Contractors who clean silt from tanks, culverts and settling ponds often have to drain them first and then send people in. They need a tracked underwater dredging robot that loosens the silt, takes it in and pumps it ashore while the basin stays full. A small workshop builds it to order for single customers. Those customers repair it themselves with hand tools and standard spares.

The water is fresh, brackish or foul and carries grit and stones. The robot is often stored wet. It is lifted in by a vehicle crane, driven from the bank and watched through its own cameras.

It must work from the customer's existing power station. At the station's outlet this gives oil at 16 MPa and 125 L/min, 48 V DC, and flushing water at 16 bar and 23 L/min. The slurry leaves through the customer's 3 inch hose (76 mm bore).

| Need | Target or limit |
|---|---|
| Volume | 40 a year |
| Length, width, height | at most 1,900, 850 and 900 mm |
| Mass | at most 500 kg |
| Working depth | 10 m; electrical parts to IP68 |
| Distance from the station | 50 m |
| Width cleared in one pass | at least 500 mm |
| Slurry flow at the robot's outlet | 100 m³/h against 15 m |
| Solids passed | 15 mm |
| Pull on a concrete floor | 2.4 kN |
| Travel speed | at least 12 m/min |
| Ramp climbed | 20° |
| Build cost without station | at most €32,000 |

## Design

**What the brief loads onto the machine**

I work with 410 kg. At a grip of 0.6 the tracks slip at 0.6 × 410 × 9.81 = 2.4 kN, which is also the pull on the tether and the push on the hood. Depth adds 1 bar outside. The hood can hold about 30 kg of silt. In 50 m of hose and the valve bank the oil falls from 16 to about 12 MPa, so no drive's rating may count on more than 12.

**Moving over silt**

1. *Tracks, not wheels.* Two belts, 150 wide with 612 between wheel centres, carry the weight on 0.18 m², or 22 kPa on average. Four tyres with 150 × 100 contact patches would press with 67 kPa and sink.
2. *Travel drives.* Each motor gives 12.56 mL × 36.96 = 464 mL per sprocket turn, so 464 mL × 12 MPa / 2π × 0.85 = 750 N m. The whole grip on one sprocket needs 2.4 kN × 0.115 m = 276 N m. At 21.7 r/min and 0.72 m a turn it runs 15.6 m/min.
3. *A jammed track.* At 1,000 N m the belt pulls 8.7 kN in each run, so the idler takes 17.5 kN. Two 6206 bearings share it, 8.7 kN each against a static rating of 11.2. A caged spring lets the idler recoil 15 mm before a stop tube meets its seat.

**Getting silt to the pump**

4. *Pump aboard, not ashore.* At 100 m³/h, 50 m of 76 mm hose costs about 25 m of head (6.1 m/s, friction factor 0.02). Suction can never supply more than 10 m.
5. *Hood and auger.* The hood is 584 wide inside. Two flights of opposite hand bring silt to the middle. A motor on the hood's end would stand about 150 mm outside it, beyond the tracks, and strike walls first. So an upright orbital motor drives a bevel gearbox in the middle. The price is a strip of about 140 mm that no flight sweeps.
6. *Auger torque.* 160 mL at 8.5 MPa, through 2.5:1 at 80 %, gives 430 N m. Port reliefs at 10 MPa hold a jam to about 500, the gearbox's rating; 16 MPa would give 815.
7. *Stones.* The grille has nine slots, 16 wide. The flights pass it with 18 mm, so a 15 mm stone is not nipped. A larger one that stalls the auger presses 500 / 0.108 = 4.6 kN on a 9 × 8 bar, about 500 MPa, so the grille is 450 HB wear steel.
8. *Pump.* A 190 mm impeller at 2,200 r/min has a tip speed of 21.9 m/s, worth about 24 m at shut-off. The duty is 4.1 kW in the water. The 28 mL motor gives 48 N m, or 11 kW, so the pump must reach 37 % efficiency. Casing and impeller are 42CrMo4; their hardening isn't specified yet. The floor under the vanes is a separate wear plate, which the owner can change.

**Lifting the head**

9. *Pump behind the hood.* Its shaft lies 33 mm behind the lift pivot, so the pump hardly loads the lift. Over the auger, its 35 kg would add about 100 N m. A pump on the body would need a flexible suction hose full of stones.
10. *Cylinders.* Two of 40/20 × 110 pull to lift. At 12 MPa their rod sides give 2 × 942 mm² × 12 = 22.6 kN, on a lever of 59 mm with the head lowest: 1,330 N m. I estimate the head at about 160 N m, and silt adds at most 30 × 9.81 × 0.338 = 99, with the auger level with the pivot. The range is 28° down and 32° up; the upward part is set by the ramp.

**Keeping water out and rust away**

11. *Body box.* Valves and electronics share one sealed box. Its 8 mm lid, 364 across the opening, sees about 91 MPa at 10 m. The 5 mm floor would see about 280 of its 355 MPa if it were bare; legs and rails shorten its spans.
12. *Painted plate, not stainless.* The cost aim decides this. A stainless hull and head would need no paint, but the plate costs several times as much. I use S235 and S355 with 300 µm of paint, zinc anodes, and keep stainless for smaller parts such as pins, axles, shafts, pipes and fittings. Zinc does little in fresh water, so magnesium must replace it there; wet storage is still to be tested.

**Bringing 50 m of hose aboard**

13. *Tail boom.* It ends 404 mm behind the tracks and keeps the bundle off them. A 6 mm wire rope in the bundle takes the pull (20 kN strength against 2.4), so the hoses run on slack to the rear wall.
14. *Lines.* Pump, auger and tracks take 114 L/min with leakage, within the station's 125. Oil comes by DN19 and returns by DN25. Two 2.5 mm² cores have 0.7 ohm, so 3.3 A leaves 45.7 V, and a converter makes a steady 24 V. Flushing water loses 5.2 of its 16 bar in the 50 m hose and about 0.8 on board; at the 10 left, three 2 mm nozzles pass the 23 L/min. Hoses to the head loop past the pump motor with slack for the whole lift.

**Making 40 a year**

- Hull, frames, arms and hood: laser-cut plate, bent or rolled where needed, then welded. Castings of that size would need patterns that 40 sets don't repay.
- Seats that must be true (lid rim, pump deck, motor and gearbox faces) are machined after welding. Pin holes are reamed in line.
- Pump casing, impeller, bearing housing and idlers: sand cast, with draft on casing and impeller.
- Pins, shafts, rollers and caps: turned; pins and shafts are then ground where bearings, bushes or seals run.
- Bars and tubes: sawn; the water pipes are bent. Gaskets: cut from sheet.
- Bought: tracks, hydraulic motors, gearbox, cylinders, valve bank, bearings, seals, cameras, lamps, hoses and unions.

**Assembly and service**

1. Weld chassis and head, machine the seats, paint.
2. Fit travel motors, sprockets, rollers and idlers. Screw the tension rods back, lever the tracks on and tension them.
3. Fit valve bank and electronics, plug in the leads of lamps and cameras, then fit the unions, lowest first, and the hoses inside the body.
4. Build the pump on the bench.
5. Fit grille, auger, caps and pump to the head, then the auger's motor and the spray bar.
6. Pin the head to the cheeks, grease the pins and close the lid.
7. Fit water pipes, rope, cameras, lamps and the outer hoses. With the lid off once more and the auger held by a lever on a load cell, turn its port reliefs up from their lowest setting until it stalls at just under 500 N m either way. Close the lid and test.

With four screws out, the grille slides round under the auger and opens the suction box. A thicker shim behind the impeller takes up wear.

**Check against the brief**

| Target | Verdict |
|---|---|
| Volume, 40 a year | not shown: the processes suit it, but the hours per robot must be worked out |
| Length, 1,900 mm | met: 1,700 mm, about 1,790 with the head fully raised |
| Width, 850 mm | met: 771 mm over the screw heads |
| Height, 900 mm | met: about 800 mm with the drain hose's loop |
| Mass, 500 kg | to be tested without ballast, missed with it (see Pull): 410 kg is an estimate, and a sum of the pieces gives nearer 430 before hoses and oil. Weigh the first |
| Depth, IP68 | to be tested under pressure |
| Distance, 50 m | to be tested: the oil and water lines are sized for 50 m, but their pressure loss must be measured; a 3 inch slurry hose of that length passes less than 100 m³/h |
| Cleared width, 500 mm | met: the hood's lip scrapes 584 mm |
| 100 m³/h against 15 m | not shown: 24 m is at shut-off; work out the pump's curve, then test it |
| Solids, 15 mm | met: 16 mm slots, and 17 mm at the tongue of the pump's volute |
| Pull | to be tested in a drained basin, where 2.4 kN leaves no margin at a grip of 0.6; missed under water, where about 105 kg of buoyancy leaves 1.8 kN. The chassis needs steel ballast, which itself loses 13 % of its weight in water: (2,400 / (0.6 × 9.81) − 305) / 0.87 = about 118 kg, but that makes 528 kg and breaks the mass limit |
| Speed, 12 m/min | met: 15.6 m/min |
| Ramp, 20° | met: about 22° with the head up, and tan 20° = 0.36 is within the grip of 0.6 |
| Cost, €32,000 | not costed: price parts and hours before release |
| Crane lift | not shown: work out and proof-load the eyes' welds |
| View from the bank | to be tested in silty water |
| Owner's repairs | to be tried with hand tools; wearing parts of my own design must be stocked |

Weak spots that stay open:

- A 3 inch slurry hose uses up the 15 m in about 30 m of length. Longer runs need a 4 inch line or give less flow. 50 m would take 25 m, more than the pump's shut-off head, so the buyer must say if 4 inch is allowed.
- The tracks reach 68 mm beyond the cut on each side, so their outer parts run on uncleared silt; a hood 720 wide inside would clear it.
- The centre of mass lies about 110 mm ahead of the middle of the tracks, so their front carries about twice the average pressure unless ballast moves it back.
- The gearbox has no margin over the jam torque; its supplier must confirm 500 N m. With losses under 20 % a jam would exceed that, so I set the port reliefs by the auger's measured stall torque.

A question to the buyer: may the robot weigh about 530 kg, or must it pull 2.4 kN only in a drained basin? If it may, I still have to find room for 118 kg of steel, about 15 L, behind the middle of the tracks, and to move the lifting eyes with the centre of mass. The model that follows carries no ballast yet, and I can't release it until this is settled.

design.py (build123d, millimetres) builds the pieces and their assembly, and ends with product, the parts list, where each made piece names the folder of its shop programs. Part 1 of 5:

FILE: design.py
"""Tracked underwater dredging robot: hydraulic crawler with an auger head and a slurry pump.

X points forward, Y left, Z up. "Out" is a distance from the centre plane, on either side.
"""
import math
from functools import cache

from build123d import *


SIDES = (-1, 1)  # right, left
THIN, SKIN, SHEET, PLATE, HEAVY = 3, 4, 5, 8, 10  # plate thicknesses
CLEAR = {4: 4.5, 6: 6.6, 8: 9, 10: 11, 12: 13.5, 20: 22}  # clearance holes
PITCH = {4: 0.7, 6: 1, 8: 1.25, 10: 1.5, 12: 1.75, 20: 2.5}
FINE = 1.5  # pitch of the gland threads and of the port threads up to M26
PRESS, SEAT, RUN = 0.02, 0.01, 0.05  # on the diameter: outer rings of bearings (N7), inner rings (k5), running and slip fits
LEAD, WELD_EDGE = 0.5, 4  # lead-in and weld chamfers
O_RING, O_RING_ROOM = 2.5, (3.4, 2)  # cord; width and depth of its groove round a spigot

# Tracks: rubber belt 150 x 72 x 27 links
TRACK_OUT, TRACK_W, LINK, LINKS, TEETH = 285, 150, 72, 27, 10
BELT_IN, BELT_OUT, LUG_R, HORN_R = 106, 120, 134, 89
WINDOW_L, WINDOW_W = 40, 24  # sprocket windows
WHEEL_BASE = (LINKS - TEETH) * LINK / 2
SPROCKET_X, AXLE_Z = -292, LUG_R
IDLER_X = SPROCKET_X + WHEEL_BASE
SPROCKET_T, TOOTH_R = 20, 119
DRIVE_SPIGOT, DRIVE_PCD, DRIVE_R, DRIVE_SCREWS, DRIVE_PORT, DRIVE_MOUTH = 140, 160, 88, 8, 34, 148  # travel motor's flanges and ports
MOUNT_T, GUSSET_REAR, GUSSET_W, GUSSET_Z = 12, -206, 60, 143  # the motor's plate and its gusset
FRAME_GAP, FRAME_LOW, FRAME_HIGH, FRAME_REAR, FRAME_FRONT = 100, 50, 200, -165, 365
FRAME_IN = TRACK_OUT - FRAME_GAP / 2 - PLATE
FRAME_OUT = TRACK_OUT + FRAME_GAP / 2
ROLLER_XS, ROLLER_D, ROLLER_HALF, WAIST_D, WAIST_HALF = (-120, 5, 130), 90, 47, 50, 32
ROLLER_Z = AXLE_Z - BELT_IN + ROLLER_D / 2
WHEEL_BEARING, WHEEL_BORE, SLEEVE_D, SLEEVE_L = (17, 24.4, 40, 12), 32, 22, 16  # 6203
WHEEL_SEAL_W, OIL_WAY = 12, 5  # the hubs are filled with oil through their axles
# A jammed track puts 17.5 kN on the idler at peak torque: 8.75 kN on each bearing against a C0 of 11.2, and 94 MPa in the axle.
IDLER_BEARING, IDLER_BORE, IDLER_SLEEVE_D, AXLE_STUB = (30, 40.4, 62, 16), 52, 35, 22  # 6206
FORK_H, FORK_BACK, FORK_T, FORK_LOW, FORK_KNEE, SLIDER_L, SLIDER_H = 50, 166, 16, 121, 95, 80, 30  # the fork's back passes over the front roller
TOP_FRONT, TOP_NOTCH = 206, (18, 30)  # the notch takes the rim of the slackened idler
RECOIL = 15  # to the stop tube in the spring, at any take-up; it frees 30 of belt, and it takes 41 to lift the belt over the teeth
FORK_PLAY, SLIDER_PLAY = 1, 1.5  # in the welded frame
FORK_HALF = FRAME_GAP / 2 - FORK_PLAY - PLATE
IDLER_HALF, IDLER_RIM, IDLER_HUB = FORK_HALF - 3, 22, 84
# The recoil spring has 463 N/mm: 6.5 kN as caged, against 3.9 kN on the idler when a track pulls its whole load in reverse, and 13.4 kN at the stop.
SPRING_WIRE, SPRING_D, SPRING_COILS, SPRING_FITTED, SPRING_FREE, SPRING_Z = 16, 80, 5.5, 155, 169, 146
SEAT_T, SEAT_SPIGOT, ROD_D, ROD_L, ROD_FLATS, ROD_NUT, JAM_NUT = 8, 10, 20, 300, 30, 18, 10  # the rod has 20 of take-up
STOP_D, STOP_WALL, STOP_L = 30, 4, SPRING_FITTED - 2 * SEAT_SPIGOT - RECOIL
WALL_T, WALL_LOW, SPANNER_WINDOW = 20, 117, (90, 76)
SLACKEN = 35  # the idler goes back so far to take the track off: that frees 70 of belt, and its horns need 53
SPRING_X = FORK_BACK - SEAT_T - SPRING_FITTED
CAGE_X = SPRING_X - SEAT_T - ROD_NUT
WALL_X = CAGE_X - 2 * JAM_NUT - SLACKEN - WALL_T
TOP_Z = FRAME_HIGH - 2 * SHEET
ANODE_D, ANODE_H, FRAME_ANODE, DECK_ANODE = 70, 20, (60, 90), (-152, 20)
COVER_OUT, COVER_Z, COVER_HALF, COVER_END, COVER_H, COVER_LIP = 380, 126, 305, 398, 87, 13
COVER_SCREWS = [(-128, 184), (128, 184), (-101, 123), (101, 123)]
CHEVRON_TIPS, CHEVRON_L, CHEVRON_H, CHEVRON_T = (272, 353), 48, 47, 23
POST_D, POST_THREAD, AXLE_THREAD = 24, 16, 22
POST_L = COVER_OUT - THIN - FRAME_OUT - PLATE
BEAM_XS, BEAM, BEAM_Z, LEG, LEG_OUT = (-120, 110), 60, 165, 50, 170

# Body
BODY_REAR, BODY_FRONT, BODY_HALF, FLOOR_Z, BODY_TOP = -380, 175, 210, 305, 524
LID_OVER, RIM_W, RIM_T, LID_INSET, LID_T, GASKET_T, GASKET_SET = 4, 32, 16, 17, 8, 3, 2.5
LID_THREAD = 9  # blind, so that no screw hole leads into the body
LID_X = (BODY_REAR + BODY_FRONT) / 2
LID_L, LID_W = BODY_FRONT - BODY_REAR + 2 * LID_OVER, 2 * (BODY_HALF + LID_OVER)
LID_Z = BODY_TOP + RIM_T + GASKET_SET
LID_SCREWS = [((LID_L - 2 * LID_INSET) * (i / 5 - 0.5), (LID_W - 2 * LID_INSET) * (j / 4 - 0.5))
              for i in range(6) for j in range(5) if i in (0, 5) or j in (0, 4)]
CHEEK_OUT, CHEEK_IN, CHEEK_LOW, LEDGE_Z = 247, 193, 315, 459
CHEEK_WINDOW = [(293, 440), (332, 441), (380, 401), (349, 353), (298, 354), (296, 374), (318, 406), (293, 424)]
FENDER_IN, FENDER_OUT = CHEEK_OUT + PLATE + 1, 342
FENDER_SIDE = [(-320, 431), (196, 431), (272, 360), (247, 324), (-338, 324), (-356, 357)]
FENDER_NOSE, FENDER_TAIL = 222, -362  # where the sloping top ends at its upper edge
BOOM_END, BOOM_HALF, BOOM_LOW, BOOM_HIGH, BOOM_KNEE = -830, 60, 408, 485, -520
TETHER_D, SLEEVE_END = 70, -770  # the sleeved bundle
FAIRLEAD_L, FAIRLEAD_TURN, FAIRLEAD_R, RUB_D, RUB_L = 32, 40, 40, 16, 60  # the turned-down floor and the round bars of the boom's mouth
ROPE_D, ROPE_STUD, ROPE_STUD_L, SWAGE = 6, 10, 60, (12.5, 64)  # the wire rope in the bundle breaks at 20 kN, and the tracks pull 2.4
ROPE_X, ROPE_OFF, ROPE_EDGE = -570, 22, 14  # its lug, and the hole's distance from the boom's side and floor and from the free edges
TETHER_Z = BOOM_LOW + SHEET + TETHER_D / 2
EYE_XS, EYE_R, EYE_HOLE, EYE_REACH, EYE_Z = (-50, 295), 17, 14, 32, 489  # evenly about the centre of mass, for a four-leg sling
CLEAT, CLEAT_D, CLEAT_R = [(-45, 0, 0), (-45, 0, 30), (45, 0, 30), (45, 0, 0)], 12, 20
CLEAT_AT = (BOOM_END + 100, BOOM_HIGH - 30)
SHELF_FRONT_Z, SHELF_REAR_Z, BRACKET_H, BRACKET_W, LAMP_BODY = 510, 478, 62, 30, 86
CAMERA_AT = [(145, -262), (-445, 142)]  # the brackets' feet, front and rear
LAMP_AT = [(245, 262), (-445, -205)]
PIPE_D, PIPE_WALL, PIPE_R, PIPE_OUT, PIPE_Z, HOOP_X, HOOP_Z = 22, 3, 50, 245, 484, -362, 641
PIPE_FRONT = {-1: 178, 1: 100}  # each nut stands clear of its shelf, open to a spanner from above
WELD_ON_L, WELD_ON_FLATS = 30, 24  # the weld-on couplings of the water pipes
CONE_MOUTH, CONE_BORE, CONE_DEEP, CONE_ANGLE = 17.3, 15, 7, 24  # the sealing cone of ISO 8434-1, 15L
TEE_GAP, SOCKET_L, CLAMP_X, CLAMP_H, CLAMP_L, CLAMP_W, CLAMP_HOLES, BASE_T = 12, 14, -92, 14, 48, 30, 33, PLATE
VALVE_X, SECTION, VALVE_HALF, VALVE_FEET = -72, 46, 152, (70, 324)  # its foot passes the rim with 8 on each side
BOARD_AT, BOARD_L, BOARD_W, BOARD_HOLES, BOARD_Z = (-284, 112), 140, 110, (130, 100), 10
CASKET, CASKET_ROOM, CASKET_WALL, CASKET_FEET, CASKET_SCREWS = (156, 140, 44), (146, 114), 4, (64, 128), (124, 128)  # the board's box
SOCKETS = {"supply": (-60, 0), "converter": (-52, 35), "rear camera": (-35, -47), "front camera": (-13, -47), "probe": (8, -47),
           "rear lamp": (-22, 47), "front lamp": (4, 47), **{f"section {k + 1}": (56, 19 * (k - 2)) for k in range(5)}}  # on the board
BOARD_T, PLUG_H, GROMMET_H, LAMP_GLAND = 1.6, 12, 5, (40, 508)
TETHER_CABLE_D, CABLE_D, COIL_CABLE_D, COIL_PAIR, PROBE_CABLE_D = 13, 9, 5, 8, 3
CONVERTER_AT, CONVERTER, CONVERTER_LEAD = (-262, -112), (76, 112, 32), (-20, 36)  # on the same feet as the board's box
PROBE_AT, PROBE_H, RELIEF_AT, DRAIN_AT = (-330, -145), 40, (105, -110), (-335, -90)  # in the floor of the body
TRAY_Z = FLOOR_Z + SHEET + HEAVY
SMALL, BIG, LEAK, FEED, RETURN = 16, 22, 26, 30, 36  # threads of the ISO 8434-1 hose ends 10L, 15L, 18L, 22L and 28L
GLAND, PORT_PLAY = 16, 0.5  # the glands' thread, and the play of a stud in a wall
PORT_PITCH, FLATS = {SMALL: FINE, BIG: FINE, LEAK: FINE, FEED: 2, RETURN: 2}, {SMALL: 22, BIG: 27, LEAK: 32, FEED: 36, RETURN: 41}
HOSE = {SMALL: 14, BIG: 20, LEAK: 25, FEED: 28, RETURN: 35}  # high-flex SAE 100R17, 21 MPa; the tether's drain is a light one-wire hose
HOSE_BORE = {SMALL: 8, BIG: 12, LEAK: 19, FEED: 19, RETURN: 25}
FRONT_PORTS = {"pump A": (-52, 440, BIG), "pump B": (112, 484, BIG), "pump drain": (163, 480, SMALL), "auger A": (65, 432, SMALL),
               "auger B": (60, 390, SMALL), "lift A": (158, 432, SMALL), "lift B": (112, 396, SMALL)}  # y, z, thread
REAR_PORTS = {"pressure": (-105, 480, FEED), "return": (0, 492, RETURN), "drain": (74, 501, LEAK)}
# Bent outer hose ends: their added reach and their lean to the left. The pump's hoses leave beside the room that its motor swings into.
ELBOW, ELBOWS = 45, {"pump A": (0, -25), "pump B": (0, 0), "pressure": (0, 58), "drain": (20, -20)}
FRONT_GLANDS = {"front camera": (-128, 476)}
REAR_GLANDS, TETHER_SOCKET = {"rear camera": (170, 430), "rear lamp": (-150, 430)}, (110, 425)
TRACK_LINES, FLOOR_PITCH = {"A": -1, "drain": 0, "B": 1}, 46  # their order along X
FLOOR_PORTS = [(SPROCKET_X + k * FLOOR_PITCH, s * FLOOR_PITCH / 2) for s in SIDES for k in TRACK_LINES.values()]

# Head lift
PIVOT, ANCHOR, ROD_PIN = (453, 333), (383, 478), (728, 322)
LIFT_RANGE = (-28, 32)
PIN_D, PIN_HEAD, PIN_HEAD_H, PIN_THREAD, BUSH_D, BOSS_D = 20, 30, 5, 17, 25, 40
PIN_SPARE = 1  # each pin is longer by the paint on its plates, so that the washer seats on its end and doesn't draw them together
PIN_FLAT, FLAT_TURN, KEEPER, KEEPER_PLAY = 11, 225, (8, 20), 1  # a flat on each head lies against a welded keeper, behind and below it
GREASE_THREAD, GREASE_HOLE, GREASE_GROOVE, EYE_BUSH_D = (6, 8), 3, (21.6, 5), 23  # diameter and length of the nipple's thread and of the groove
ARM_IN, ARM_W = CHEEK_IN + PLATE + 1, CHEEK_OUT - CHEEK_IN - PLATE - 2
ARM_OUT, ROD_EYE_W = ARM_IN + ARM_W / 2, ARM_W - 2 * PLATE - 2
ARM_TOP = [(478, 349), (575, 309), (690, 303)]
ARM_BOTTOM = [(470, 302), (540, 266), (612, 215)]
EAR_BLEND = 60  # from the arm's back into the cylinder's ear, where the arm is shallowest
CYL_BORE, CYL_ROD, CYL_D, CYL_END, CYL_PORTS, CYL_PORT_R = 40, 20, 50, 260, (60, 218), 40
CYL_OUT, CYL_IN = 40.2, 69.8  # stroke that is left each way, 110 in all
CYL_L = math.dist(ANCHOR, ROD_PIN)

# Hood and auger; the hood's pieces are drawn about the auger's axis
AUGER = (742, 158)
HOOD_HALF, HOOD_R, HOOD_TOP, FLOOR_SLOPE, FLOOR_L = 300, 138, 83, 11, 44
LIP_L, LIP_T, LIP_EDGE, LIP_BEVEL = 74, 6, 1, 25
HOOD_IN = HOOD_HALF - PLATE
HOOD_CORNERS = [(96, -157), (126, -6), (34, 172), (4, HOOD_R + 3)]
BAR, BAR_WALL, BAR_AT, BAR_LEAN, NOTCHES, NOTCH_PITCH, NOTCH_W, NOTCH_DEEP = 25, 2, (28.5, 151.5), 28.6, 6, 112, 6, 9
MOUTH_SLOTS, MOUTH_W, MOUTH_PITCH, MOUTH_ANGLES = 9, 16, 25, (178, 214)  # the grille passes 15 mm solids and none that would jam the impeller
MOUTH_HALF = 112  # the window in the shell behind it
# A stone that stalls the auger puts 4.6 kN on one bar of the grille, 9 x 8: 510 MPa, half of what its steel yields at.
GRILLE_HALF, GRILLE_ANGLES, GRILLE_OUT, GRILLE_SCREW_ANGLES, GRILLE_SINK = 156, (170, 222), 138, (186, 210), 18.2
TILT = 14  # the auger's drive leans back
TOWER_L, TOWER_W, TOWER_LOW, TOWER_HIGH, TOWER_TOP_T = 100, 120, 124, 218, 16
GEARBOX_TOP, GEARBOX_PCD, GEARBOX_RATIO, SHAFT_D, SHAFT_END = TOWER_LOW - PLATE, 68, 2.5, 25, 110
GEARBOX_PILOT, GEARBOX_SPIGOT, GEARBOX_FLANGE, GEARBOX_SEAL = 50, 5, 96, 82
BEVEL_MODULE, PINION_TEETH, BEVEL_FACE, MESH_GAP = 4.5, 12, 24, 0.5  # straight bevel gears, case-hardened, in oil
PINION_R = BEVEL_MODULE * PINION_TEETH / 2
CROWN_R = GEARBOX_RATIO * PINION_R
BEVEL_TOE = 1 - BEVEL_FACE / math.hypot(PINION_R, CROWN_R)  # the inner end of the teeth, as a share of the outer
CROWN_BACK, CROWN_HUB = 40, (39, 6)  # its back; the radius and the inner face of its hub
PINION_BEARING, PINION_SEAT, CROWN_BEARING, CROWN_SEAT = (68, 19), 72, (62, 18), 25  # 32008 and 32007: outside, width, and where they begin
INPUT_D, GEARBOX_WALL = 40, 6
GEARBOX_R, GEARBOX_HALF, GEARBOX_SIDE_D = 77, 47, 96  # the case and its front cover stand out far enough to clear the crown wheel
GEARBOX_COVER, GEARBOX_FRONT = (88, 96), (104, 108)  # its front cover: between the screws, and over all
OUTPUT_D, OUTPUT_FLATS, HEX_PLAY, GREASE_H = 35, 30, 0.2, 47  # 500 N m on one hexagon: 98 MPa of shear, 67 MPa on its flats
SAE_PILOT, SAE_HOLES = 82.55, 106.4  # SAE A two-bolt flange
MOTOR_H = TOWER_HIGH + TOWER_TOP_T
FACING, FACED_TO = 2, 56  # milled off the motor's seat after welding, so far forward
TUBE_D, TUBE_FROM, TUBE_TO, CROSS_BOLTS = 45, 60, 288, ((94, 130), (250, 10))  # cross bolts: out, angle
TUBE_BORE, TUBE_SEAT, HEX_L, CROSS_HOLE = 23, 66, 52, 10.2
SHAFT_HOLE = 12  # wider than the cross bolts, which carry no drive, and let the stub shafts take up the welded hood's width
FLIGHT_R, FLIGHT_T, FLIGHT_LEAD, FLIGHT_TURN, FLIGHT_FROM = 108, 6, 240, 300, 74  # 26 clear of the shell and 18 of the grille, so that gravel isn't nipped
CAP_D, CAP_H, CAP_SPIGOT, CAP_IN, CAP_PCD, CAP_TURN = 104, 27, 60, 18, 82, 48
CAP_BEARING, CAP_SEAT, STUB_FROM = (20, 28.6, 47, 14), 3, 225  # 6204, and how far outside the hood it begins
CAP_ROOM, CAP_DRILL, CAP_PLUG_H, CAP_PLUG_THREAD = (40, 3), 16, 18, 10  # the oil room behind it, and its plug in the cap's rear edge
KEY, KEY_L, COUPLING_D, COUPLING_L = (8, 7, 4), 32, 40, 70  # DIN 6885: width, height, depth in the shaft
KEY_PLAY, COUPLING_PLAY = 0.04, 0.15  # across a keyway; the motors' keys slide into the couplings blind
DRIVE_FROM, DRIVE_TO = 84, 186
DRIVE_KEYS = (KEY_L / 2 + 3, DRIVE_TO - DRIVE_FROM - KEY_L / 2 - 3)
SPRAY_U, SPRAY_HALF, SPRAY_CLAMP, NOZZLE_PITCH, NOZZLE_DOWN = 95, 252, 105, 180, 58
NOZZLE_BORE = 2  # three tips pass 23 L/min at 10 bar
NOZZLE_L, NOZZLE_HOLE, TIP_L, TIP_THREAD = 18, 12, 24, 8
SPRAY_H = MOTOR_H + FACING + BASE_T + CLAMP_H

# Slurry pump; heights from the foot of the casing
PUMP_X, DECK_Z, DECK_T, BOX_HALF, BOX_LOW, BOX_REAR = 420, 178, 12, 120, 75, 315
BOX_RISE = 35  # the floor rises aft, to clear a ramp when the head is up
DECK_LOW = DECK_Z - DECK_T
PACKING_T, PACKING_SET = 2, 1.6  # the outlet's gasket, free and fitted
CORD, CORD_GROOVE = (2.6, 2.5), (4, 2)  # width and height of the casing's gasket, and of its groove
OUTLET_R, OUTLET_TURN, OUTLET_BORE, OUTLET_SCREWS, TAIL_D, TAIL_H = 146, -22, 66, 58, 76, 104  # tail for a 3 inch hose
INLET_D, WEAR_T, WEAR_SCREWS, WEAR_SINK = 80, 8, 70, 13.6
VOLUTE = [(114, 40), (118, 90), (123, 135), (137, 225), (162, 315)]  # radius, angle; 17 clear at the tongue
CASE_WALL, CASE_ROOM, CASE_H, FOOT_H, DRAFT, ROOM_FILLET = 10, 62, 76, 17, 2, 4
CASE_FEET = [(143, 40), (145, 100), (152, 160), (162, 220), (176, 280), (200, 336)]  # radius, angle
IMPELLER_D, VANES, VANE_T, VANE_GAP, SHROUD, HUB = 190, 4, 11, 1, (41, 49), (46, 26, 58)
BACK_VANES, BACK_VANE_T, BACK_VANE_RS = 8, 8, (42, 91)  # on the shroud, they halve its thrust
SHIM_D, SHIM_T = 28, 1  # behind the impeller: a thicker one takes up the wear of vanes and plate
IMPELLER_BORE, IMPELLER_KEY, IMPELLER_KEY_L = 20, (6, 6, 3.5), 28
HOUSING_TOP, HOUSING_SPIGOT, HOUSING_PCD, HOUSING_SQUARE, RING_R = 294, 90, 130, 118, 77
ISO_PILOT, ISO_PCD, ISO_FLANGE_T = 100, 125, 16  # ISO 3019-2 four-bolt flange, size 100
# The lower bearing, a 3305 in oil, takes 2.3 times the impeller's side load and 1 kN of thrust: 13,000 h at shut-off. The upper is a sealed 6305.
THRUST_BEARING, PUMP_BEARING, BEARING_HS = (25, 36.6, 62, 25.4), (25, 36.6, 62, 17), (109, 190)
PUMP_SHAFT_TOP, COLLAR_D, SPACER_BORE, SPACER_WAIST, SEAL_D, FACE_SEAL = 242, 32, 53, (58, 16), 47, (64, 99)
COLLAR_H = BEARING_HS[0] + THRUST_BEARING[3]
HOUSING_FOOT_T, HOUSING_TOP_T, FOOT_R, RING_ALONG, RING_DOWN = 14, 28, 78, 30, 17
OIL_PLUG_H, MOTOR_THREAD, RING_THREAD, OUTLET_THREAD, SHAFT_THREAD = 154, 17, 12, 16, 20
MOTOR_BEND, MOTOR_KNEE, MOTOR_HEAD = 15, 85, 118
REMOTE_AT = (98, 42)


# ---------------------------------------------------------------- helpers

def polar(r, angle, centre=(0, 0)):
    return centre[0] + r * math.cos(math.radians(angle)), centre[1] + r * math.sin(math.radians(angle))


def less(points, origin):
    return [(x - origin[0], y - origin[1]) for x, y in points]


def four(size):
    """The corners of a rectangle of holes."""
    return [(i * size[0] / 2, j * size[1] / 2) for i in (-1, 1) for j in (-1, 1)]


def half_section(points):
    """The section of a round piece, as (radius, z), to be revolved about Z."""
    with BuildSketch(Plane.XZ) as section:
        Polygon(*points, align=None)
    return section.sketch


def holes(places, d):
    with Locations(*places):
        Circle(d / 2, mode=Mode.SUBTRACT)


def blind_thread(d, deep, z, way, pitch=None):
    """Section points of a tapped hole on the axis, from its mouth at z to the drill's point."""
    pitch = pitch or PITCH[d]
    core, drilled = (d - pitch) / 2, deep + 3 * pitch
    return [(d / 2, z), (d / 2, z + way * deep), (core, z + way * deep), (core, z + way * drilled), (0, z + way * (drilled + 0.6 * core))]


def bent_section(points, t, r):
    """The section of a bent sheet along a line of points in the middle of its thickness; r is the inside radius."""
    points = [Vector(p) for p in points]
    normals = [Vector(0, 0, 1).cross((b - a).normalized()) for a, b in zip(points, points[1:])]
    mitres = [(m + n) / (1 + m.dot(n)) for m, n in zip(normals[:1] + normals, normals + normals[-1:])]
    faces = [[p + mitre * (side * t / 2) for p, mitre in zip(points, mitres)] for side in (1, -1)]
    with BuildSketch() as section:
        Polygon(*[tuple(p)[:2] for p in faces[0] + faces[1][::-1]], align=None)
        for k in range(1, len(points) - 1):
            left_turn = normals[k - 1].cross(normals[k]).Z > 0
            for face, radius in zip(faces if left_turn else faces[::-1], (r, r + t)):
                fillet(vertices().sort_by_distance(face[k])[0], radius)
    return section.sketch


def folded(facets, t, r):
    """Flats and bends of a sheet whose inside is the chain of facets; neighbours share an edge."""
    facets = [[Vector(p) for p in facet] for facet in facets]
    middle = sum((p for facet in facets for p in facet), Vector()) / sum(map(len, facets))
    faces = [Face(Wire.make_polygon(facet)) for facet in facets]
    normals = [f.normal_at() * math.copysign(1, f.normal_at().dot(f.center() - middle)) for f in faces]
    bends = []
    for k in range(len(facets) - 1):
        a, b = [p for p in facets[k] if any((p - q).length < 1e-6 for q in facets[k + 1])]
        angle, hinge = normals[k].get_angle(normals[k + 1]), normals[k].cross(normals[k + 1]).normalized()
        setback, reach = r * math.tan(math.radians(angle / 2)), []
        for i, inward in ((k, normals[k].cross(hinge)), (k + 1, hinge.cross(normals[k + 1]))):
            tangent = Plane(a + inward * setback, z_dir=inward)
            faces[i] = faces[i].split(tangent, Keep.TOP)
            reach.append(sorted((Vector(v) - a).dot(hinge) for v in faces[i].vertices() if abs(tangent.to_local_coords(Vector(v)).Z) < 1e-4))
        foot = a + normals[k].cross(hinge) * setback
        p, q = foot + hinge * max(e[0] for e in reach), foot + hinge * min(e[-1] for e in reach)
        edge = Face(Wire.make_polygon([p, q, q + normals[k] * t, p + normals[k] * t]))
        bends.append(Solid.revolve(edge, angle, Axis(foot - normals[k] * r, hinge)))
    return [Solid.extrude(f, n * t) for f, n in zip(faces, normals)] + bends


def rod(d, z0, z1, mode=Mode.ADD):
    with Locations((0, 0, (z0 + z1) / 2)):
        Cylinder(d / 2, abs(z1 - z0), mode=mode)


def block(xs, ys, zs, mode=Mode.ADD):
    with Locations((sum(xs) / 2, sum(ys) / 2, sum(zs) / 2)):
        Box(abs(xs[1] - xs[0]), abs(ys[1] - ys[0]), abs(zs[1] - zs[0]), mode=mode)


def hexagon(flats, z0, z1, mode=Mode.ADD):
    with BuildSketch(Plane.XY.offset(z0)) as section:
        RegularPolygon(flats / 2, 6, major_radius=False)
    with BuildPart() as prism:
        extrude(section.sketch, amount=z1 - z0)
    add(prism.part, mode=mode)


def key_seat(key, length, d, z):
    """The room of a parallel key in the +X side of a shaft along Z."""
    with BuildPart() as seat:
        with BuildSketch(Plane.YZ.offset(d / 2 - key[2])):
            with Locations((0, z)):
                SlotOverall(length, key[0], rotation=90)
        extrude(amount=key[1])
    return seat.part


def keyway_reach(key, d):
    return d / 2 - key[2] + key[1] + 0.3


def keyway(key, d, z0, z1, play=KEY_PLAY):
    """Cuts the keyway of a hub along Z, toward +X."""
    block((0, keyway_reach(key, d)), (-(key[0] + play) / 2, (key[0] + play) / 2), (z0, z1), Mode.SUBTRACT)


def box_tube(w, h, wall, length):
    with BuildPart() as tube:
        with BuildSketch():
            RectangleRounded(w, h, 2 * wall)
            RectangleRounded(w - 2 * wall, h - 2 * wall, wall, mode=Mode.SUBTRACT)
        extrude(amount=length)
    return tube.part


def flat_bar(length, width, t, hole_places=(), hole_d=0):
    with BuildPart() as bar:
        with BuildSketch():
            Rectangle(length, width)
            if hole_places:
                holes(hole_places, hole_d)
        extrude(amount=t)
    return bar.part


@cache
def ring(bore, outside, width):
    with BuildPart() as part:
        rod(outside, 0, width)
        rod(bore, 0, width, Mode.SUBTRACT)
    return part.part


# ---------------------------------------------------------------- undercarriage

DRIVE_HOLES = [polar(DRIVE_PCD / 2, (k + 0.5) * 360 / DRIVE_SCREWS) for k in range(DRIVE_SCREWS)]


def on_belt(s):
    """The place s along the pitch line, from under the sprocket forward; Z points out of the belt."""
    arc = TEETH * LINK / 2
    back, s = divmod(s, WHEEL_BASE + arc)
    run, turn = min(s, WHEEL_BASE), 180 * max(s - WHEEL_BASE, 0) / arc
    return Pos(WHEEL_BASE - run, 0, 0) * Rot(0, -turn, 0) if back % 2 else Pos(run, 0, 0) * Rot(0, 180 - turn, 0)


@cache
def make_track():
    with BuildPart() as lug:
        with BuildSketch(Plane.XY.offset(BELT_OUT - 4)):
            Polygon((-20, 13), (20, 13), (27, TRACK_W / 2), (-27, TRACK_W / 2), align=None)
        with BuildSketch(Plane.XY.offset(LUG_R - 0.7)):
            Polygon((-10, 18), (10, 18), (14, TRACK_W / 2 - 6), (-14, TRACK_W / 2 - 6), align=None)
        loft(ruled=True)
    with BuildPart() as horn:
        with BuildSketch(Plane.XZ):
            Polygon((-6, HORN_R), (6, HORN_R), (14, BELT_IN + 2), (-14, BELT_IN + 2), align=None)
        extrude(amount=8, both=True)
    with BuildPart() as track:
        with BuildSketch(Plane.XZ):
            with Locations((WHEEL_BASE / 2, 0)):
                SlotCenterToCenter(WHEEL_BASE, 2 * BELT_OUT)
                SlotCenterToCenter(WHEEL_BASE, 2 * BELT_IN, mode=Mode.SUBTRACT)
        extrude(amount=TRACK_W / 2, both=True)
        with Locations(*[on_belt((k + shift) * LINK) * Pos(0, 0, 0.7 * (on_belt((k + shift) * LINK).orientation.Y % 180 < 1e-6)) * Rot(0, 0, turn)
                         for k in range(LINKS) for shift, turn in ((0.25, 0), (0.75, 180))]):
            add(lug.part)
        with Locations(*[on_belt((k + 0.5) * LINK) * Pos(0, s * (WINDOW_W / 2 + 9), 0) for k in range(LINKS) for s in SIDES]):
            add(horn.part)
        with Locations(*[on_belt(k * LINK) * Pos(0, 0, BELT_IN + 5) for k in range(LINKS)]):
            Box(WINDOW_L, WINDOW_W, 30, mode=Mode.SUBTRACT)
    return track.part


@cache
def make_frame_side():
    """About the sprocket's axis: holes for the rollers, and the open slot of the idler's slider."""
    with BuildPart() as plate:
        with BuildSketch():
            Polygon(*less([(FRAME_REAR, FRAME_LOW), (FRAME_FRONT - 30, FRAME_LOW), (FRAME_FRONT, FRAME_LOW + 30), (FRAME_FRONT, FRAME_HIGH - 20),
                           (FRAME_FRONT - 20, FRAME_HIGH), (FRAME_REAR, FRAME_HIGH)], (SPROCKET_X, AXLE_Z)), align=None)
            with Locations((WHEEL_BASE - SLIDER_L / 2 - SLACKEN - SLIDER_PLAY, 0)):
                Rectangle(200, SLIDER_H + SLIDER_PLAY, align=(Align.MIN, Align.CENTER), mode=Mode.SUBTRACT)
            with Locations((WALL_X + WALL_T + WELD_EDGE + SPANNER_WINDOW[0] / 2 - SPROCKET_X, SPRING_Z - AXLE_Z)):
                RectangleRounded(*SPANNER_WINDOW, 6, mode=Mode.SUBTRACT)  # the spanner reaches the tension nuts here
            holes([(x - SPROCKET_X, ROLLER_Z - AXLE_Z) for x in ROLLER_XS], CLEAR[10])
            holes(less([FRAME_ANODE], (SPROCKET_X, AXLE_Z)), 8)
        extrude(amount=PLATE)
    return plate.part


@cache
def make_motor_plate():
    with BuildPart() as plate:
        with BuildSketch():
            with BuildLine():
                eye = CenterArc((0, 0), DRIVE_R + 10, 76, 200)
                Polyline(eye @ 1, *less([(FRAME_REAR, FRAME_LOW), (FRAME_REAR, FRAME_HIGH)], (SPROCKET_X, AXLE_Z)), eye @ 0)
            make_face()
            holes([(0, 0)], DRIVE_SPIGOT + RUN)
            holes(DRIVE_HOLES, CLEAR[10])
        extrude(amount=MOUNT_T)
    return plate.part


@cache
def make_motor_gusset():
    """Takes the track's pull from the motor's plate to the cross beam; y runs inward from the frame."""
    step, beam = MOUNT_T - PLATE, BEAM_XS[0] - BEAM / 2
    with BuildPart() as gusset:
        with BuildSketch():
            Polygon(*less([(GUSSET_REAR, step), (FRAME_REAR, step), (FRAME_REAR, 0), (beam, 0), (beam, GUSSET_W), (beam - 10, GUSSET_W),
                           (GUSSET_REAR, step + 8)],
                          (FRAME_REAR, 0)), align=None)
        extrude(amount=HEAVY / 2, both=True)
    return gusset.part


@cache
def make_frame_top():
    length = TOP_FRONT - FRAME_REAR
    with BuildPart() as top:
        with BuildSketch():
            Rectangle(length, FRAME_GAP)
            with Locations((length / 2, 0)):
                RectangleRounded(2 * TOP_NOTCH[0], TOP_NOTCH[1], 4, mode=Mode.SUBTRACT)
        extrude(amount=SHEET)
    return top.part


def tension_plate(width, low, high, t, hole):
    """A plate across the track frame, about the spring's axis."""
    with BuildPart() as plate:
        with BuildSketch():
            with Locations((0, low - SPRING_Z)):
                Rectangle(width, high - low, align=(Align.CENTER, Align.MIN))
            holes([(0, 0)], hole)
        extrude(amount=t)
    return plate.part


@cache
def make_spring_wall():
    """The tension rod screws through it, and so moves the idler with its caged spring."""
    return tension_plate(FRAME_GAP, WALL_LOW, TOP_Z, WALL_T, ROD_D)


@cache
def make_cover_post():
    with BuildPart() as post:
        revolve(half_section([(0, 0), (POST_D / 2 - 1, 0), (POST_D / 2, 1), (POST_D / 2, POST_L - 1), (POST_D / 2 - 1, POST_L),
                              *blind_thread(10, POST_THREAD, POST_L, -1)]), Axis.Z)
    return post.part


@cache
def make_track_plate():
    half, lip = COVER_H + 2, COVER_LIP
    with BuildPart() as plate:
        extrude(Plane.YZ * bent_section([(-half - lip, -lip - THIN / 2), (-half, -THIN / 2), (half, -THIN / 2), (half + lip, -lip - THIN / 2)], THIN, THIN),
                amount=COVER_HALF, both=True)
        with BuildSketch():
            for s in SIDES:
                with BuildLine():
                    end = ThreePointArc((s * COVER_HALF, -COVER_H), (s * COVER_END, 0), (s * COVER_HALF, COVER_H))
                    Line(end @ 1, end @ 0)
                make_face()
        extrude(amount=-THIN)
        with BuildSketch():
            for s in SIDES:
                for tip in CHEVRON_TIPS:
                    Polygon((s * tip, 0), (s * (tip - CHEVRON_L), CHEVRON_H), (s * (tip - CHEVRON_L - 2), CHEVRON_H - 2), (s * (tip - CHEVRON_T), 0),
                            (s * (tip - CHEVRON_L - 2), 2 - CHEVRON_H), (s * (tip - CHEVRON_L), -CHEVRON_H), align=None)
        extrude(amount=-THIN, mode=Mode.SUBTRACT)
        with Locations(*less(COVER_SCREWS, (0, COVER_Z))):
            Hole(CLEAR[10] / 2)
    return plate.part


@cache
def make_sprocket():
    with BuildPart() as sprocket:
        with BuildSketch():
            Circle(BELT_IN - 0.1)
            with PolarLocations(0, TEETH, start_angle=90):
                Polygon((BELT_IN - 4, -19), (TOOTH_R, -7), (TOOTH_R, 7), (BELT_IN - 4, 19), align=None)
            fillet(vertices(), 4)
            holes([(0, 0)], DRIVE_SPIGOT + RUN)
            holes(DRIVE_HOLES, CLEAR[10])
        extrude(amount=SPROCKET_T)
    return sprocket.part


def wheel_bore(half, axle_half, bearing, bore):
    """Section points of a wheel's bore, from +Z to -Z: at each end the seat of a bearing and a seal."""
    seat, shoulder = (bearing[2] - PRESS) / 2, axle_half - SLEEVE_L - bearing[3]
    end = [(seat + LEAD, half), (seat, half - LEAD), (seat, shoulder), (bore / 2 + 1, shoulder)]
    return end + [(r, -z) for r, z in end[::-1]]


@cache
def make_roller():
    tread = [(WAIST_D / 2, WAIST_HALF), (ROLLER_D / 2, WAIST_HALF), (ROLLER_D / 2, ROLLER_HALF - 1.5), (ROLLER_D / 2 - 1.5, ROLLER_HALF)]
    with BuildPart() as roller:
        revolve(half_section([(r, -z) for r, z in tread[::-1]] + tread + wheel_bore(ROLLER_HALF, FRAME_GAP / 2, WHEEL_BEARING, WHEEL_BORE)), Axis.Z)
    return roller.part


IDLER_FACE = [(BELT_IN, IDLER_RIM / 2 - 2), (BELT_IN - 2, IDLER_RIM / 2), (86, IDLER_RIM / 2), (76, 9), (IDLER_HUB / 2 + 10, 12), (IDLER_HUB / 2 + 1, 19),
              (IDLER_HUB / 2, IDLER_HALF)]


@cache
def make_idler():
    with BuildPart() as idler:
        revolve(half_section([(r, -z) for r, z in IDLER_FACE[::-1]] + IDLER_FACE + wheel_bore(IDLER_HALF, FORK_HALF, IDLER_BEARING, IDLER_BORE)), Axis.Z)
    return idler.part


def axle(half, bearing, collar, stub=0):
    """half: to the outer face of a seal's sleeve; stub: the length of the spigot beyond it."""
    seat, shoulder, tip = (bearing[0] + SEAT) / 2, half - SLEEVE_L - bearing[3], half + stub
    spigot = [(AXLE_STUB / 2, half), (AXLE_STUB / 2, tip - LEAD), (AXLE_STUB / 2 - LEAD, tip)] if stub else []
    end = [(collar / 2, shoulder), (seat, shoulder), (seat, half - LEAD), (seat - LEAD, half), *spigot, *blind_thread(10, AXLE_THREAD, tip, -1)]
    with BuildPart() as part:
        revolve(half_section([(r, -z) for r, z in end[::-1]] + end), Axis.Z)
        rod(OIL_WAY, -tip, tip, Mode.SUBTRACT)
        with Locations(Rot(0, 90, 0)):
            rod(OIL_WAY - 1, 0, collar, Mode.SUBTRACT)
    return part.part


@cache
def make_roller_axle():
    return axle(FRAME_GAP / 2, WHEEL_BEARING, SLEEVE_D)


@cache
def make_idler_axle():
    """Its spigots bear in the fork's legs, so that the screws carry none of the track's pull."""
    return axle(FORK_HALF, IDLER_BEARING, IDLER_SLEEVE_D, PLATE)


def bushing(bore, outside, length, edge=LEAD):
    a, b = bore / 2, outside / 2
    with BuildPart() as part:
        revolve(half_section([(a, 0), (b - edge, 0), (b, edge), (b, length - edge), (b - edge, length), (a + LEAD, length), (a, length - LEAD)]), Axis.Z)
    return part.part


@cache
def make_seal_sleeve():
    return bushing(WHEEL_BEARING[0] + 2 * RUN, SLEEVE_D, SLEEVE_L)


@cache
def make_idler_sleeve():
    return bushing(IDLER_BEARING[0] + 2 * RUN, IDLER_SLEEVE_D, SLEEVE_L)


@cache
def make_fork_leg():
    """It rises aft to the spring's axis; the track presses the axle into its open slot."""
    rear, half, rise = FORK_BACK + FORK_T - IDLER_X, FORK_H / 2, SPRING_Z - AXLE_Z
    with BuildPart() as leg:
        with BuildSketch():
            Polygon((half, -half), (half, half), (-FORK_KNEE, half), (rear, rise + half), (rear, rise - half), (-FORK_KNEE, -half), align=None)
            with Locations((half, 0)):
                SlotCenterToCenter(FORK_H, AXLE_STUB + 0.3, mode=Mode.SUBTRACT)
            fillet(vertices().group_by(Axis.X)[-1], 4)
        extrude(amount=PLATE)
    return leg.part


@cache
def make_fork_back():
    """It slides back along the tension rod, with its upper edge under the frame's top."""
    return tension_plate(2 * (FORK_HALF + PLATE), FORK_LOW, TOP_Z - FORK_PLAY, FORK_T, CLEAR[ROD_D])


@cache
def make_spring_seat():
    bore, spigot, top = ROD_D / 2 + 0.5, SPRING_D / 2 - SPRING_WIRE - 0.5, SEAT_T + SEAT_SPIGOT
    with BuildPart() as seat:
        revolve(half_section([(bore, 0), (SPRING_D / 2, 0), (SPRING_D / 2, SEAT_T), (spigot, SEAT_T), (spigot, top - 2), (spigot - 2, top), (bore, top)]), Axis.Z)
    return seat.part


@cache
def make_stop_tube():
    """Welded to the spring's rear seat; the front seat meets it at full recoil, while the idler is still 4.5 from the rod's head."""
    return ring(STOP_D - 2 * STOP_WALL, STOP_D, STOP_L)


@cache
def make_slider():
    return flat_bar(SLIDER_L, SLIDER_H, PLATE, [(0, 0)], CLEAR[10])


@cache
def make_recoil_spring():
    """The room that its coils take up as fitted."""
    return ring(SPRING_D - 2 * SPRING_WIRE, SPRING_D, SPRING_FITTED)


@cache
def make_anode():
    with BuildPart() as anode:
        Cone(ANODE_D / 2, ANODE_D / 2 - 6, ANODE_H, align=(Align.CENTER, Align.CENTER, Align.MIN))
        rod(8, -PLATE, 0)
        hexagon(6, ANODE_H - 8, ANODE_H, Mode.SUBTRACT)
    return anode.part


@cache
def make_cross_beam():
    return box_tube(BEAM, BEAM, SKIN, 2 * FRAME_IN)


@cache
def make_body_leg():
    return box_tube(LEG, LEG, SKIN, FLOOR_Z - BEAM_Z - BEAM / 2)


@cache
def make_travel_motor():
    """Axial-piston motor with its counterbalance valve, brake, spindle and three hose ends."""
    with BuildPart() as case:
        revolve(half_section([(0, -75), (60, -75), (64, -70), (64, -12), (DRIVE_SPIGOT / 2, -12), (DRIVE_SPIGOT / 2, 0), (DRIVE_R, 0), (DRIVE_R, 16),
                              (70, 16), (70, 23.5), (45, 23.5), (45, 90), (0, 90)]), Axis.Z)
        block((-48, 48), (-42, 42), (-110, -75))
        with Locations(*[(k * DRIVE_PORT, 0) for k in TRACK_LINES.values()]):
            hexagon(22, -120, -110)
            rod(19, -DRIVE_MOUTH, -120)
        with Locations(*DRIVE_HOLES):
            rod(10, 0, 16, Mode.SUBTRACT)
    return case.part


@cache
def make_travel_hub():
    """The turning hub of the travel motor, with its planetary gears."""
    with BuildPart() as hub:
        revolve(half_section([(45.05, 24), (DRIVE_R, 24), (DRIVE_R, 40), (DRIVE_SPIGOT / 2, 40), (DRIVE_SPIGOT / 2, 62), (68, 64), (68, 104), (62, 110),
                              (0, 110), (0, 90.2), (45.05, 90.2)]), Axis.Z)
        with Locations(*DRIVE_HOLES):
            rod(10, 24, 40, Mode.SUBTRACT)
        with PolarLocations(40, 2):
            hexagon(14, 110, 114)
    return hub.part


# ---------------------------------------------------------------- body

def make_tub():
    y, z, top = BODY_HALF - SHEET / 2, SHEET / 2, BODY_TOP - FLOOR_Z
    with BuildPart() as tub:
        extrude(Plane.YZ * bent_section([(-y, top), (-y, z), (y, z), (y, top)], SHEET, PLATE), amount=(BODY_FRONT - BODY_REAR) / 2 - PLATE, both=True)
        with Locations(*less(FLOOR_PORTS, (LID_X, 0))):
            rod(SMALL + PORT_PLAY, 0, SHEET, Mode.SUBTRACT)
        with Locations(Pos(LAMP_GLAND[0] - LID_X, BODY_HALF, LAMP_GLAND[1] - FLOOR_Z) * Rot(90, 0, 0)):
            rod(GLAND, 0, SHEET, Mode.SUBTRACT)
        for place, d in ((RELIEF_AT, RETURN + PORT_PLAY), (DRAIN_AT, 10)):
            with Locations(*less([place], (LID_X, 0))):
                rod(d, 0, SHEET, Mode.SUBTRACT)
    return tub.part


def end_wall(ports, glands):
    """An end of the body, with wings out to the side plates; y = 0 is the floor."""
    half = [(CHEEK_OUT, 0), (CHEEK_OUT, LEDGE_Z - FLOOR_Z), (BODY_HALF, LEDGE_Z - FLOOR_Z), (BODY_HALF, BODY_TOP - FLOOR_Z)]
    with BuildPart() as wall:
        with BuildSketch():
            Polygon(*half, *[(-x, y) for x, y in half[::-1]], align=None)
            for y, z, d in ports.values():
                holes([(y, z - FLOOR_Z)], d + PORT_PLAY)
            holes(less(glands.values(), (0, FLOOR_Z)), GLAND)
        extrude(amount=PLATE)
    return wall.part


def make_front_wall():
    return end_wall(FRONT_PORTS, FRONT_GLANDS)


def make_rear_wall():
    return end_wall({**REAR_PORTS, "supply": (*TETHER_SOCKET, GLAND)}, REAR_GLANDS)


def lid_shape(t, open_middle, hole_d=0):
    with BuildPart() as part:
        with BuildSketch():
            RectangleRounded(LID_L, LID_W, 6)
            if open_middle:
                RectangleRounded(LID_L - 2 * RIM_W, LID_W - 2 * RIM_W, 10, mode=Mode.SUBTRACT)
            if hole_d:
                holes(LID_SCREWS, hole_d)
        extrude(amount=t)
    return part.part


def make_rim():
    with BuildPart() as rim:
        add(lid_shape(RIM_T, True))
        thread = revolve(half_section([(0, 0), *blind_thread(6, LID_THREAD, 0, -1)]), Axis.Z, mode=Mode.PRIVATE)
        with Locations(*[(x, y, RIM_T) for x, y in LID_SCREWS]):
            add(thread, mode=Mode.SUBTRACT)
    return rim.part


def make_lid_gasket():
    return lid_shape(GASKET_T, True, CLEAR[6])


def make_lid():
    return lid_shape(LID_T, False, CLEAR[6])


def cheek(rear):
    """A plate that carries the eyes of the lift arm and the cylinder, about the arm's pivot."""
    upper = less([ANCHOR], PIVOT)[0]
    corners = less([(340, 473), (275, 470), (FENDER_NOSE + 6, LEDGE_Z), (rear, LEDGE_Z), (rear, CHEEK_LOW)], PIVOT)
    with BuildPart() as plate:
        with BuildSketch():
            with BuildLine():
                lower_eye = CenterArc((0, 0), 26, -90, 175)
                upper_eye = CenterArc(upper, 25, -15, 135)
                ThreePointArc(lower_eye @ 1, less([(408, 405)], PIVOT)[0], upper_eye @ 0)
                Polyline(upper_eye @ 1, *corners, lower_eye @ 0)
            make_face()
            with BuildSketch(mode=Mode.SUBTRACT):
                Polygon(*less(CHEEK_WINDOW, PIVOT), align=None)
                fillet(vertices(), 5)
            holes([(0, 0), upper], PIN_D)
        extrude(amount=PLATE)
    return plate.part


@cache
def make_side_plate():
    return cheek(BODY_REAR)


@cache
def make_inner_cheek():
    return cheek(BODY_FRONT)

@cache
def make_lifting_eye():
    """Its foot is notched to lie against the tub and the rim."""
    with BuildPart() as eye:
        with BuildSketch():
            Circle(EYE_R)
            Rectangle(EYE_REACH, 2 * EYE_R, align=(Align.MAX, Align.CENTER))
            with Locations((LID_OVER - EYE_REACH, EYE_R - RIM_T + WELD_EDGE)):
                Rectangle(2 * LID_OVER, RIM_T, align=(Align.MAX, Align.MIN), mode=Mode.SUBTRACT)
            holes([(0, 0)], EYE_HOLE)
        extrude(amount=HEAVY / 2, both=True)
    return eye.part


def fender(s):
    side = [(x, s * FENDER_OUT, z - LEDGE_Z) for x, z in FENDER_SIDE]
    crest = [(FENDER_TAIL, s * FENDER_IN, 0), (FENDER_NOSE, s * FENDER_IN, 0)]
    ledge = crest + [(FENDER_NOSE, s * BODY_HALF, 0), (BODY_REAR, s * BODY_HALF, 0), (BODY_REAR, s * CHEEK_OUT, 0)]
    with BuildPart() as part:
        add(folded([ledge, crest + side[1::-1], side], THIN, THIN))
    return part.part


def fender_end(s, crest_x, corners, share, shift):
    """The two facets that close an end of the fender; share: the inner edge of the upper one, as a part of its outer edge."""
    forward = Vector(shift[0], -s * shift[1], 0)
    a, b, c = (Vector(FENDER_SIDE[k][0], s * FENDER_OUT, FENDER_SIDE[k][1] - LEDGE_Z) + forward for k in corners)
    crest = Vector(crest_x, s * FENDER_IN, 0) + forward
    knee = crest + (b - a) * share
    foot = knee + (c - b) * ((c.Z - knee.Z) / (c.Z - b.Z))
    with BuildPart() as part:
        add(folded([[a, b, knee, crest], [b, c, foot, knee]], THIN, THIN))
    return part.part


def make_right_fender():
    return fender(-1)


def make_left_fender():
    return fender(1)


def make_right_nose():
    return fender_end(-1, FENDER_NOSE, (1, 2, 3), 0.8, (0.2, 0.47))


def make_left_nose():
    return fender_end(1, FENDER_NOSE, (1, 2, 3), 0.8, (0.2, 0.47))


def make_right_tail():
    return fender_end(-1, FENDER_TAIL, (0, 5, 4), 0.45, (-0.7, 0.53))


def make_left_tail():
    return fender_end(1, FENDER_TAIL, (0, 5, 4), 0.45, (-0.7, 0.53))


CLEAT_HOLES = less([(CLEAT_AT[0] + end[0], CLEAT_AT[1]) for end in (CLEAT[0], CLEAT[-1])], (BODY_REAR, BOOM_HIGH))


@cache
def make_boom_side():
    with BuildPart() as plate:
        with BuildSketch():
            Polygon(*less([(BODY_REAR, FLOOR_Z), (BODY_REAR, BOOM_HIGH), (BOOM_END, BOOM_HIGH), (BOOM_END, BOOM_LOW), (BOOM_KNEE - 50, BOOM_LOW),
                           (BOOM_KNEE, BOOM_LOW - 35), (BOOM_KNEE, FLOOR_Z)], (BODY_REAR, BOOM_HIGH)), align=None)
            fillet(vertices().filter_by(lambda v: v.X < -1), 8)
            holes(CLEAT_HOLES, CLEAR[6])  # clamping holes, which the cleat's ends cover
        extrude(amount=SHEET)
    return plate.part


def make_boom_floor():
    """Its rear end is rolled down, so that the hose bundle leaves over no edge."""
    tip = (BOOM_END + SHEET / 2 - BODY_REAR, SHEET / 2 - polar(FAIRLEAD_L, FAIRLEAD_TURN)[1])
    with BuildPart() as floor:
        extrude(Plane.XZ * bent_section([(0, SHEET / 2), polar(FAIRLEAD_L, FAIRLEAD_TURN, tip), tip], SHEET, FAIRLEAD_R), amount=BOOM_HALF - SHEET, both=True)
    return floor.part


@cache
def make_rubbing_bar():
    """Keeps the hose bundle off the edge of the boom's side in a turn."""
    with BuildPart() as bar:
        rod(RUB_D, 0, RUB_L)
    return bar.part


def make_rope_lug():
    """Stands across the corner between the boom's floor and its right side; its own corner is cut off for their weld."""
    with BuildPart() as lug:
        with BuildSketch():
            with Locations((-ROPE_OFF, -ROPE_OFF)):
                Rectangle(ROPE_OFF + ROPE_EDGE, ROPE_OFF + ROPE_EDGE, align=Align.MIN)
            fillet(vertices().sort_by_distance((ROPE_EDGE, ROPE_EDGE, 0))[0], ROPE_EDGE)
            chamfer(vertices().sort_by_distance((-ROPE_OFF, -ROPE_OFF, 0))[0], WELD_EDGE + 2)
            holes([(0, 0)], CLEAR[ROPE_STUD])
        extrude(amount=PLATE)
    return lug.part


def make_rope_terminal():
    """A stud that is swaged onto the tether's wire rope; the rope leaves along -Z."""
    with BuildPart() as terminal:
        rod(ROPE_STUD, 0, ROPE_STUD_L)
        rod(SWAGE[0], -SWAGE[1], 0)
        hexagon(13, -10, 0)
        rod(ROPE_D, -SWAGE[1], -12, Mode.SUBTRACT)
    return terminal.part


def make_boom_roof():
    """Guards the hose unions; its rear edge is turned up so that the hose bundle doesn't chafe."""
    with BuildPart() as roof:
        extrude(Plane.XZ * bent_section([(105, SKIN / 2), (0, SKIN / 2), (-20, 18)], SKIN, SKIN), amount=BOOM_HALF - 2, both=True)
    return roof.part


@cache
def make_boom_cleat():
    """A loop of rod for the strap of the hose bundle."""
    with BuildPart() as cleat:
        with BuildLine():
            path = FilletPolyline(*CLEAT, radius=CLEAT_R)
        with BuildSketch(Plane(path @ 0, z_dir=path % 0)):
            Circle(CLEAT_D / 2)
        sweep()
    return cleat.part


def shelf(outline):
    """A plate that carries a bracket on two screws, about the bracket's foot."""
    with BuildPart() as plate:
        with BuildSketch():
            Polygon(*outline, align=None)
            fillet(vertices(), 5)
            holes([(0, s * 22) for s in SIDES], 6)
        extrude(amount=PLATE)
    return plate.part


def make_camera_shelf():
    wall = -BODY_HALF - CAMERA_AT[0][1]
    return shelf([(-45, wall), (-25, -50), (20, -50), (20, wall)])


def make_lamp_shelf():
    wall = BODY_HALF - LAMP_AT[0][1]
    return shelf([(-130, wall), (25, wall), (25, 50), (-25, 50), (-130, wall + 25)])


@cache
def make_rear_shelf():
    wall = BODY_REAR - LAMP_AT[1][0]
    return shelf([(-22, -50), (wall, -45), (wall, 45), (-22, 50)])


@cache
def make_lamp_bracket():
    y = (LAMP_BODY + THIN) / 2
    with BuildPart() as bracket:
        extrude(Plane.YZ * bent_section([(-y, BRACKET_H), (-y, THIN / 2), (y, THIN / 2), (y, BRACKET_H)], THIN, THIN + 1), amount=BRACKET_W / 2, both=True)
        with Locations(*[(0, s * y, BRACKET_H) for s in SIDES]):
            Cylinder(BRACKET_W / 2, THIN, rotation=(90, 0, 0))
            Cylinder(CLEAR[6] / 2, THIN, rotation=(90, 0, 0), mode=Mode.SUBTRACT)
        with Locations(*[(0, s * 22) for s in SIDES]):
            rod(CLEAR[6], 0, THIN, Mode.SUBTRACT)
    return bracket.part


CABLE_BOSS = Pos(40, 0, -48) * Rot(0, 130, 0)


def lamp_case(profile, screws, seams):
    """A pressure case along Z with a tapped trunnion on each side and a cable boss behind. screws: of its bezel (circle, number, head); seams: (diameter, z)."""
    (circle, count, head), front = screws, max(z for _, z in profile)
    with BuildPart() as case:
        revolve(half_section(profile), Axis.Z)
        with PolarLocations(circle / 2, count):
            rod(head, front, front + 1.5)
            hexagon(head / 2, front - 1, front + 1.5, Mode.SUBTRACT)
        for d, z in seams:
            with Locations((0, 0, z)):
                add(ring(d - 2, d + 2, 1), mode=Mode.SUBTRACT)
        with Locations(Rot(90, 0, 0)):
            rod(20, -LAMP_BODY / 2, LAMP_BODY / 2)
            for s in SIDES:
                rod(6, s * (LAMP_BODY / 2 - 12), s * LAMP_BODY / 2, Mode.SUBTRACT)
        with Locations(CABLE_BOSS):
            rod(15, -24, -8)
            hexagon(15, -8, 0)
    return case.part


@cache
def make_camera():
    return lamp_case([(0, -42), (36, -42), (41, -37), (41, 22), (44, 22), (44, 40), (41, 43), (33, 43), (30, 38), (30, 34), (0, 34)],
                     (74, 6, 5.5), [(82, -30), (88, 31)])


@cache
def make_lamp():
    return lamp_case([(0, -42), (34, -42), (40, -36), (41, 14), (54, 28), (60, 30), (60, 56), (57, 60), (47, 60), (44, 55), (44, 49), (0, 49)],
                     (104, 8, 7), [(80, -30), (120, 42)])


def window(d, z, leds):
    with BuildPart() as glass:
        rod(d, z, z + 3)
        with PolarLocations(d / 3, leds):
            rod(d / 6, z + 3, z + 5)
        rod(d / 3.5, z + 3, z + 5)
    return glass.part


@cache
def make_camera_window():
    return window(60, 34, 8)


@cache
def make_lamp_window():
    return window(88, 49, 6)


def pipe_path(s):
    return [(PIPE_FRONT[s] - WELD_ON_L - HOOP_X, s * PIPE_OUT, PIPE_Z - HOOP_Z), (0, s * PIPE_OUT, PIPE_Z - HOOP_Z), (0, s * PIPE_OUT, 0), (0, s * TEE_GAP, 0)]


def water_pipe(s):
    with BuildPart() as pipe:
        with BuildLine():
            path = FilletPolyline(*pipe_path(s), radius=PIPE_R)
        with BuildSketch(Plane(path @ 0, z_dir=path % 0)):
            Circle(PIPE_D / 2)
            Circle(PIPE_D / 2 - PIPE_WALL, mode=Mode.SUBTRACT)
        sweep()
    return pipe.part


def make_right_pipe():
    return water_pipe(-1)


def make_left_pipe():
    return water_pipe(1)


@cache
def make_clamp_base():
    return flat_bar(CLAMP_L, CLAMP_W, BASE_T, [(s * CLAMP_HOLES / 2, 0) for s in SIDES], 6)


@cache
def make_clamp_half():
    """Half of a DIN 3015 pipe clamp; the pipe lies along Y through the origin."""
    with BuildPart() as half:
        block((-CLAMP_L / 2, CLAMP_L / 2), (-CLAMP_W / 2, CLAMP_W / 2), (0.3, CLAMP_H))
        Cylinder(PIPE_D / 2, CLAMP_W, rotation=(90, 0, 0), mode=Mode.SUBTRACT)
        with Locations(*[(s * CLAMP_HOLES / 2, 0) for s in SIDES]):
            rod(CLEAR[6], 0, CLAMP_H, Mode.SUBTRACT)
    return half.part


VALVE_SCREWS = [(VALVE_X + i * VALVE_FEET[0] / 2, j * VALVE_FEET[1] / 2) for i in (-1, 1) for j in (-1, 1)]


@cache
def make_valve_rail():
    return flat_bar(30, VALVE_FEET[1] + 30, HEAVY, [(0, s * VALVE_FEET[1] / 2) for s in SIDES], 8)


@cache
def make_board_rail():
    return flat_bar(14, CASKET_FEET[1] + 16, HEAVY, [(0, s * CASKET_FEET[1] / 2) for s in SIDES], 4)


def make_driver_board():
    with BuildPart() as board:
        with BuildSketch():
            Rectangle(BOARD_L, BOARD_W)
            holes(four(BOARD_HOLES), 4.3)
        extrude(amount=BOARD_T)
    return board.part


def make_board_box():
    """A die-cast enclosure; the wells of its feet and the screws of its lid lie outside its seal."""
    high = CASKET[2]
    with BuildPart() as box:
        with BuildSketch():
            RectangleRounded(*CASKET[:2], 6)
        extrude(amount=high)
        with BuildSketch(Plane.XY.offset(CASKET_WALL)):
            RectangleRounded(*CASKET_ROOM, 3)
        extrude(amount=high, mode=Mode.SUBTRACT)
        with Locations(*four(BOARD_HOLES)):
            rod(9, CASKET_WALL, BOARD_Z)
            rod(4, BOARD_Z - 8, BOARD_Z, Mode.SUBTRACT)
        with Locations(*four(CASKET_FEET)):
            rod(CLEAR[4], 0, high, Mode.SUBTRACT)
            rod(8, CASKET_WALL, high, Mode.SUBTRACT)
        with Locations(*four(CASKET_SCREWS)):
            rod(4, high - 12, high, Mode.SUBTRACT)
    return box.part


def leads(name):
    """Where the cables of a socket rise from the board, and their diameter."""
    x, y = SOCKETS[name]
    if name.startswith("section"):
        return [(x, y + s * COIL_PAIR / 2) for s in SIDES], COIL_CABLE_D
    return [(x, y)], PROBE_CABLE_D if name == "probe" else CABLE_D


def make_board_box_lid():
    """With a split sealing grommet over each plug."""
    with BuildPart() as lid:
        with BuildSketch():
            RectangleRounded(*CASKET[:2], 6)
            holes(four(CASKET_SCREWS), CLEAR[4])
        extrude(amount=CASKET_WALL)
        with Locations(*SOCKETS.values()):
            rod(17, CASKET_WALL, CASKET_WALL + GROMMET_H)
        for places, d in map(leads, SOCKETS):
            with Locations(*places):
                rod(d, 0, CASKET_WALL + GROMMET_H, Mode.SUBTRACT)
    return lid.part


def make_converter():
    """A potted DC-DC converter on its base plate; one four-core lead carries its input and its output."""
    width, length, high = CONVERTER
    with BuildPart() as converter:
        add(flat_bar(width, CASKET_FEET[1] + 12, CASKET_WALL, four(CASKET_FEET), CLEAR[4]))
        block((-width / 2, width / 2), (-length / 2, length / 2), (0, high))
        with GridLocations(8, 0, 9, 1):
            block((-2, 2), (-length / 2, length / 2), (high - 8, high), Mode.SUBTRACT)
        with Locations(CONVERTER_LEAD):
            rod(17, high - 8, high + GROMMET_H)
    return converter.part


def make_leak_probe():
    """A float switch on its foot; it rises in oil as in water."""
    with BuildPart() as probe:
        rod(34, 0, 3)
        rod(8, 3, PROBE_H)
        rod(25, 5, 22)
    return probe.part
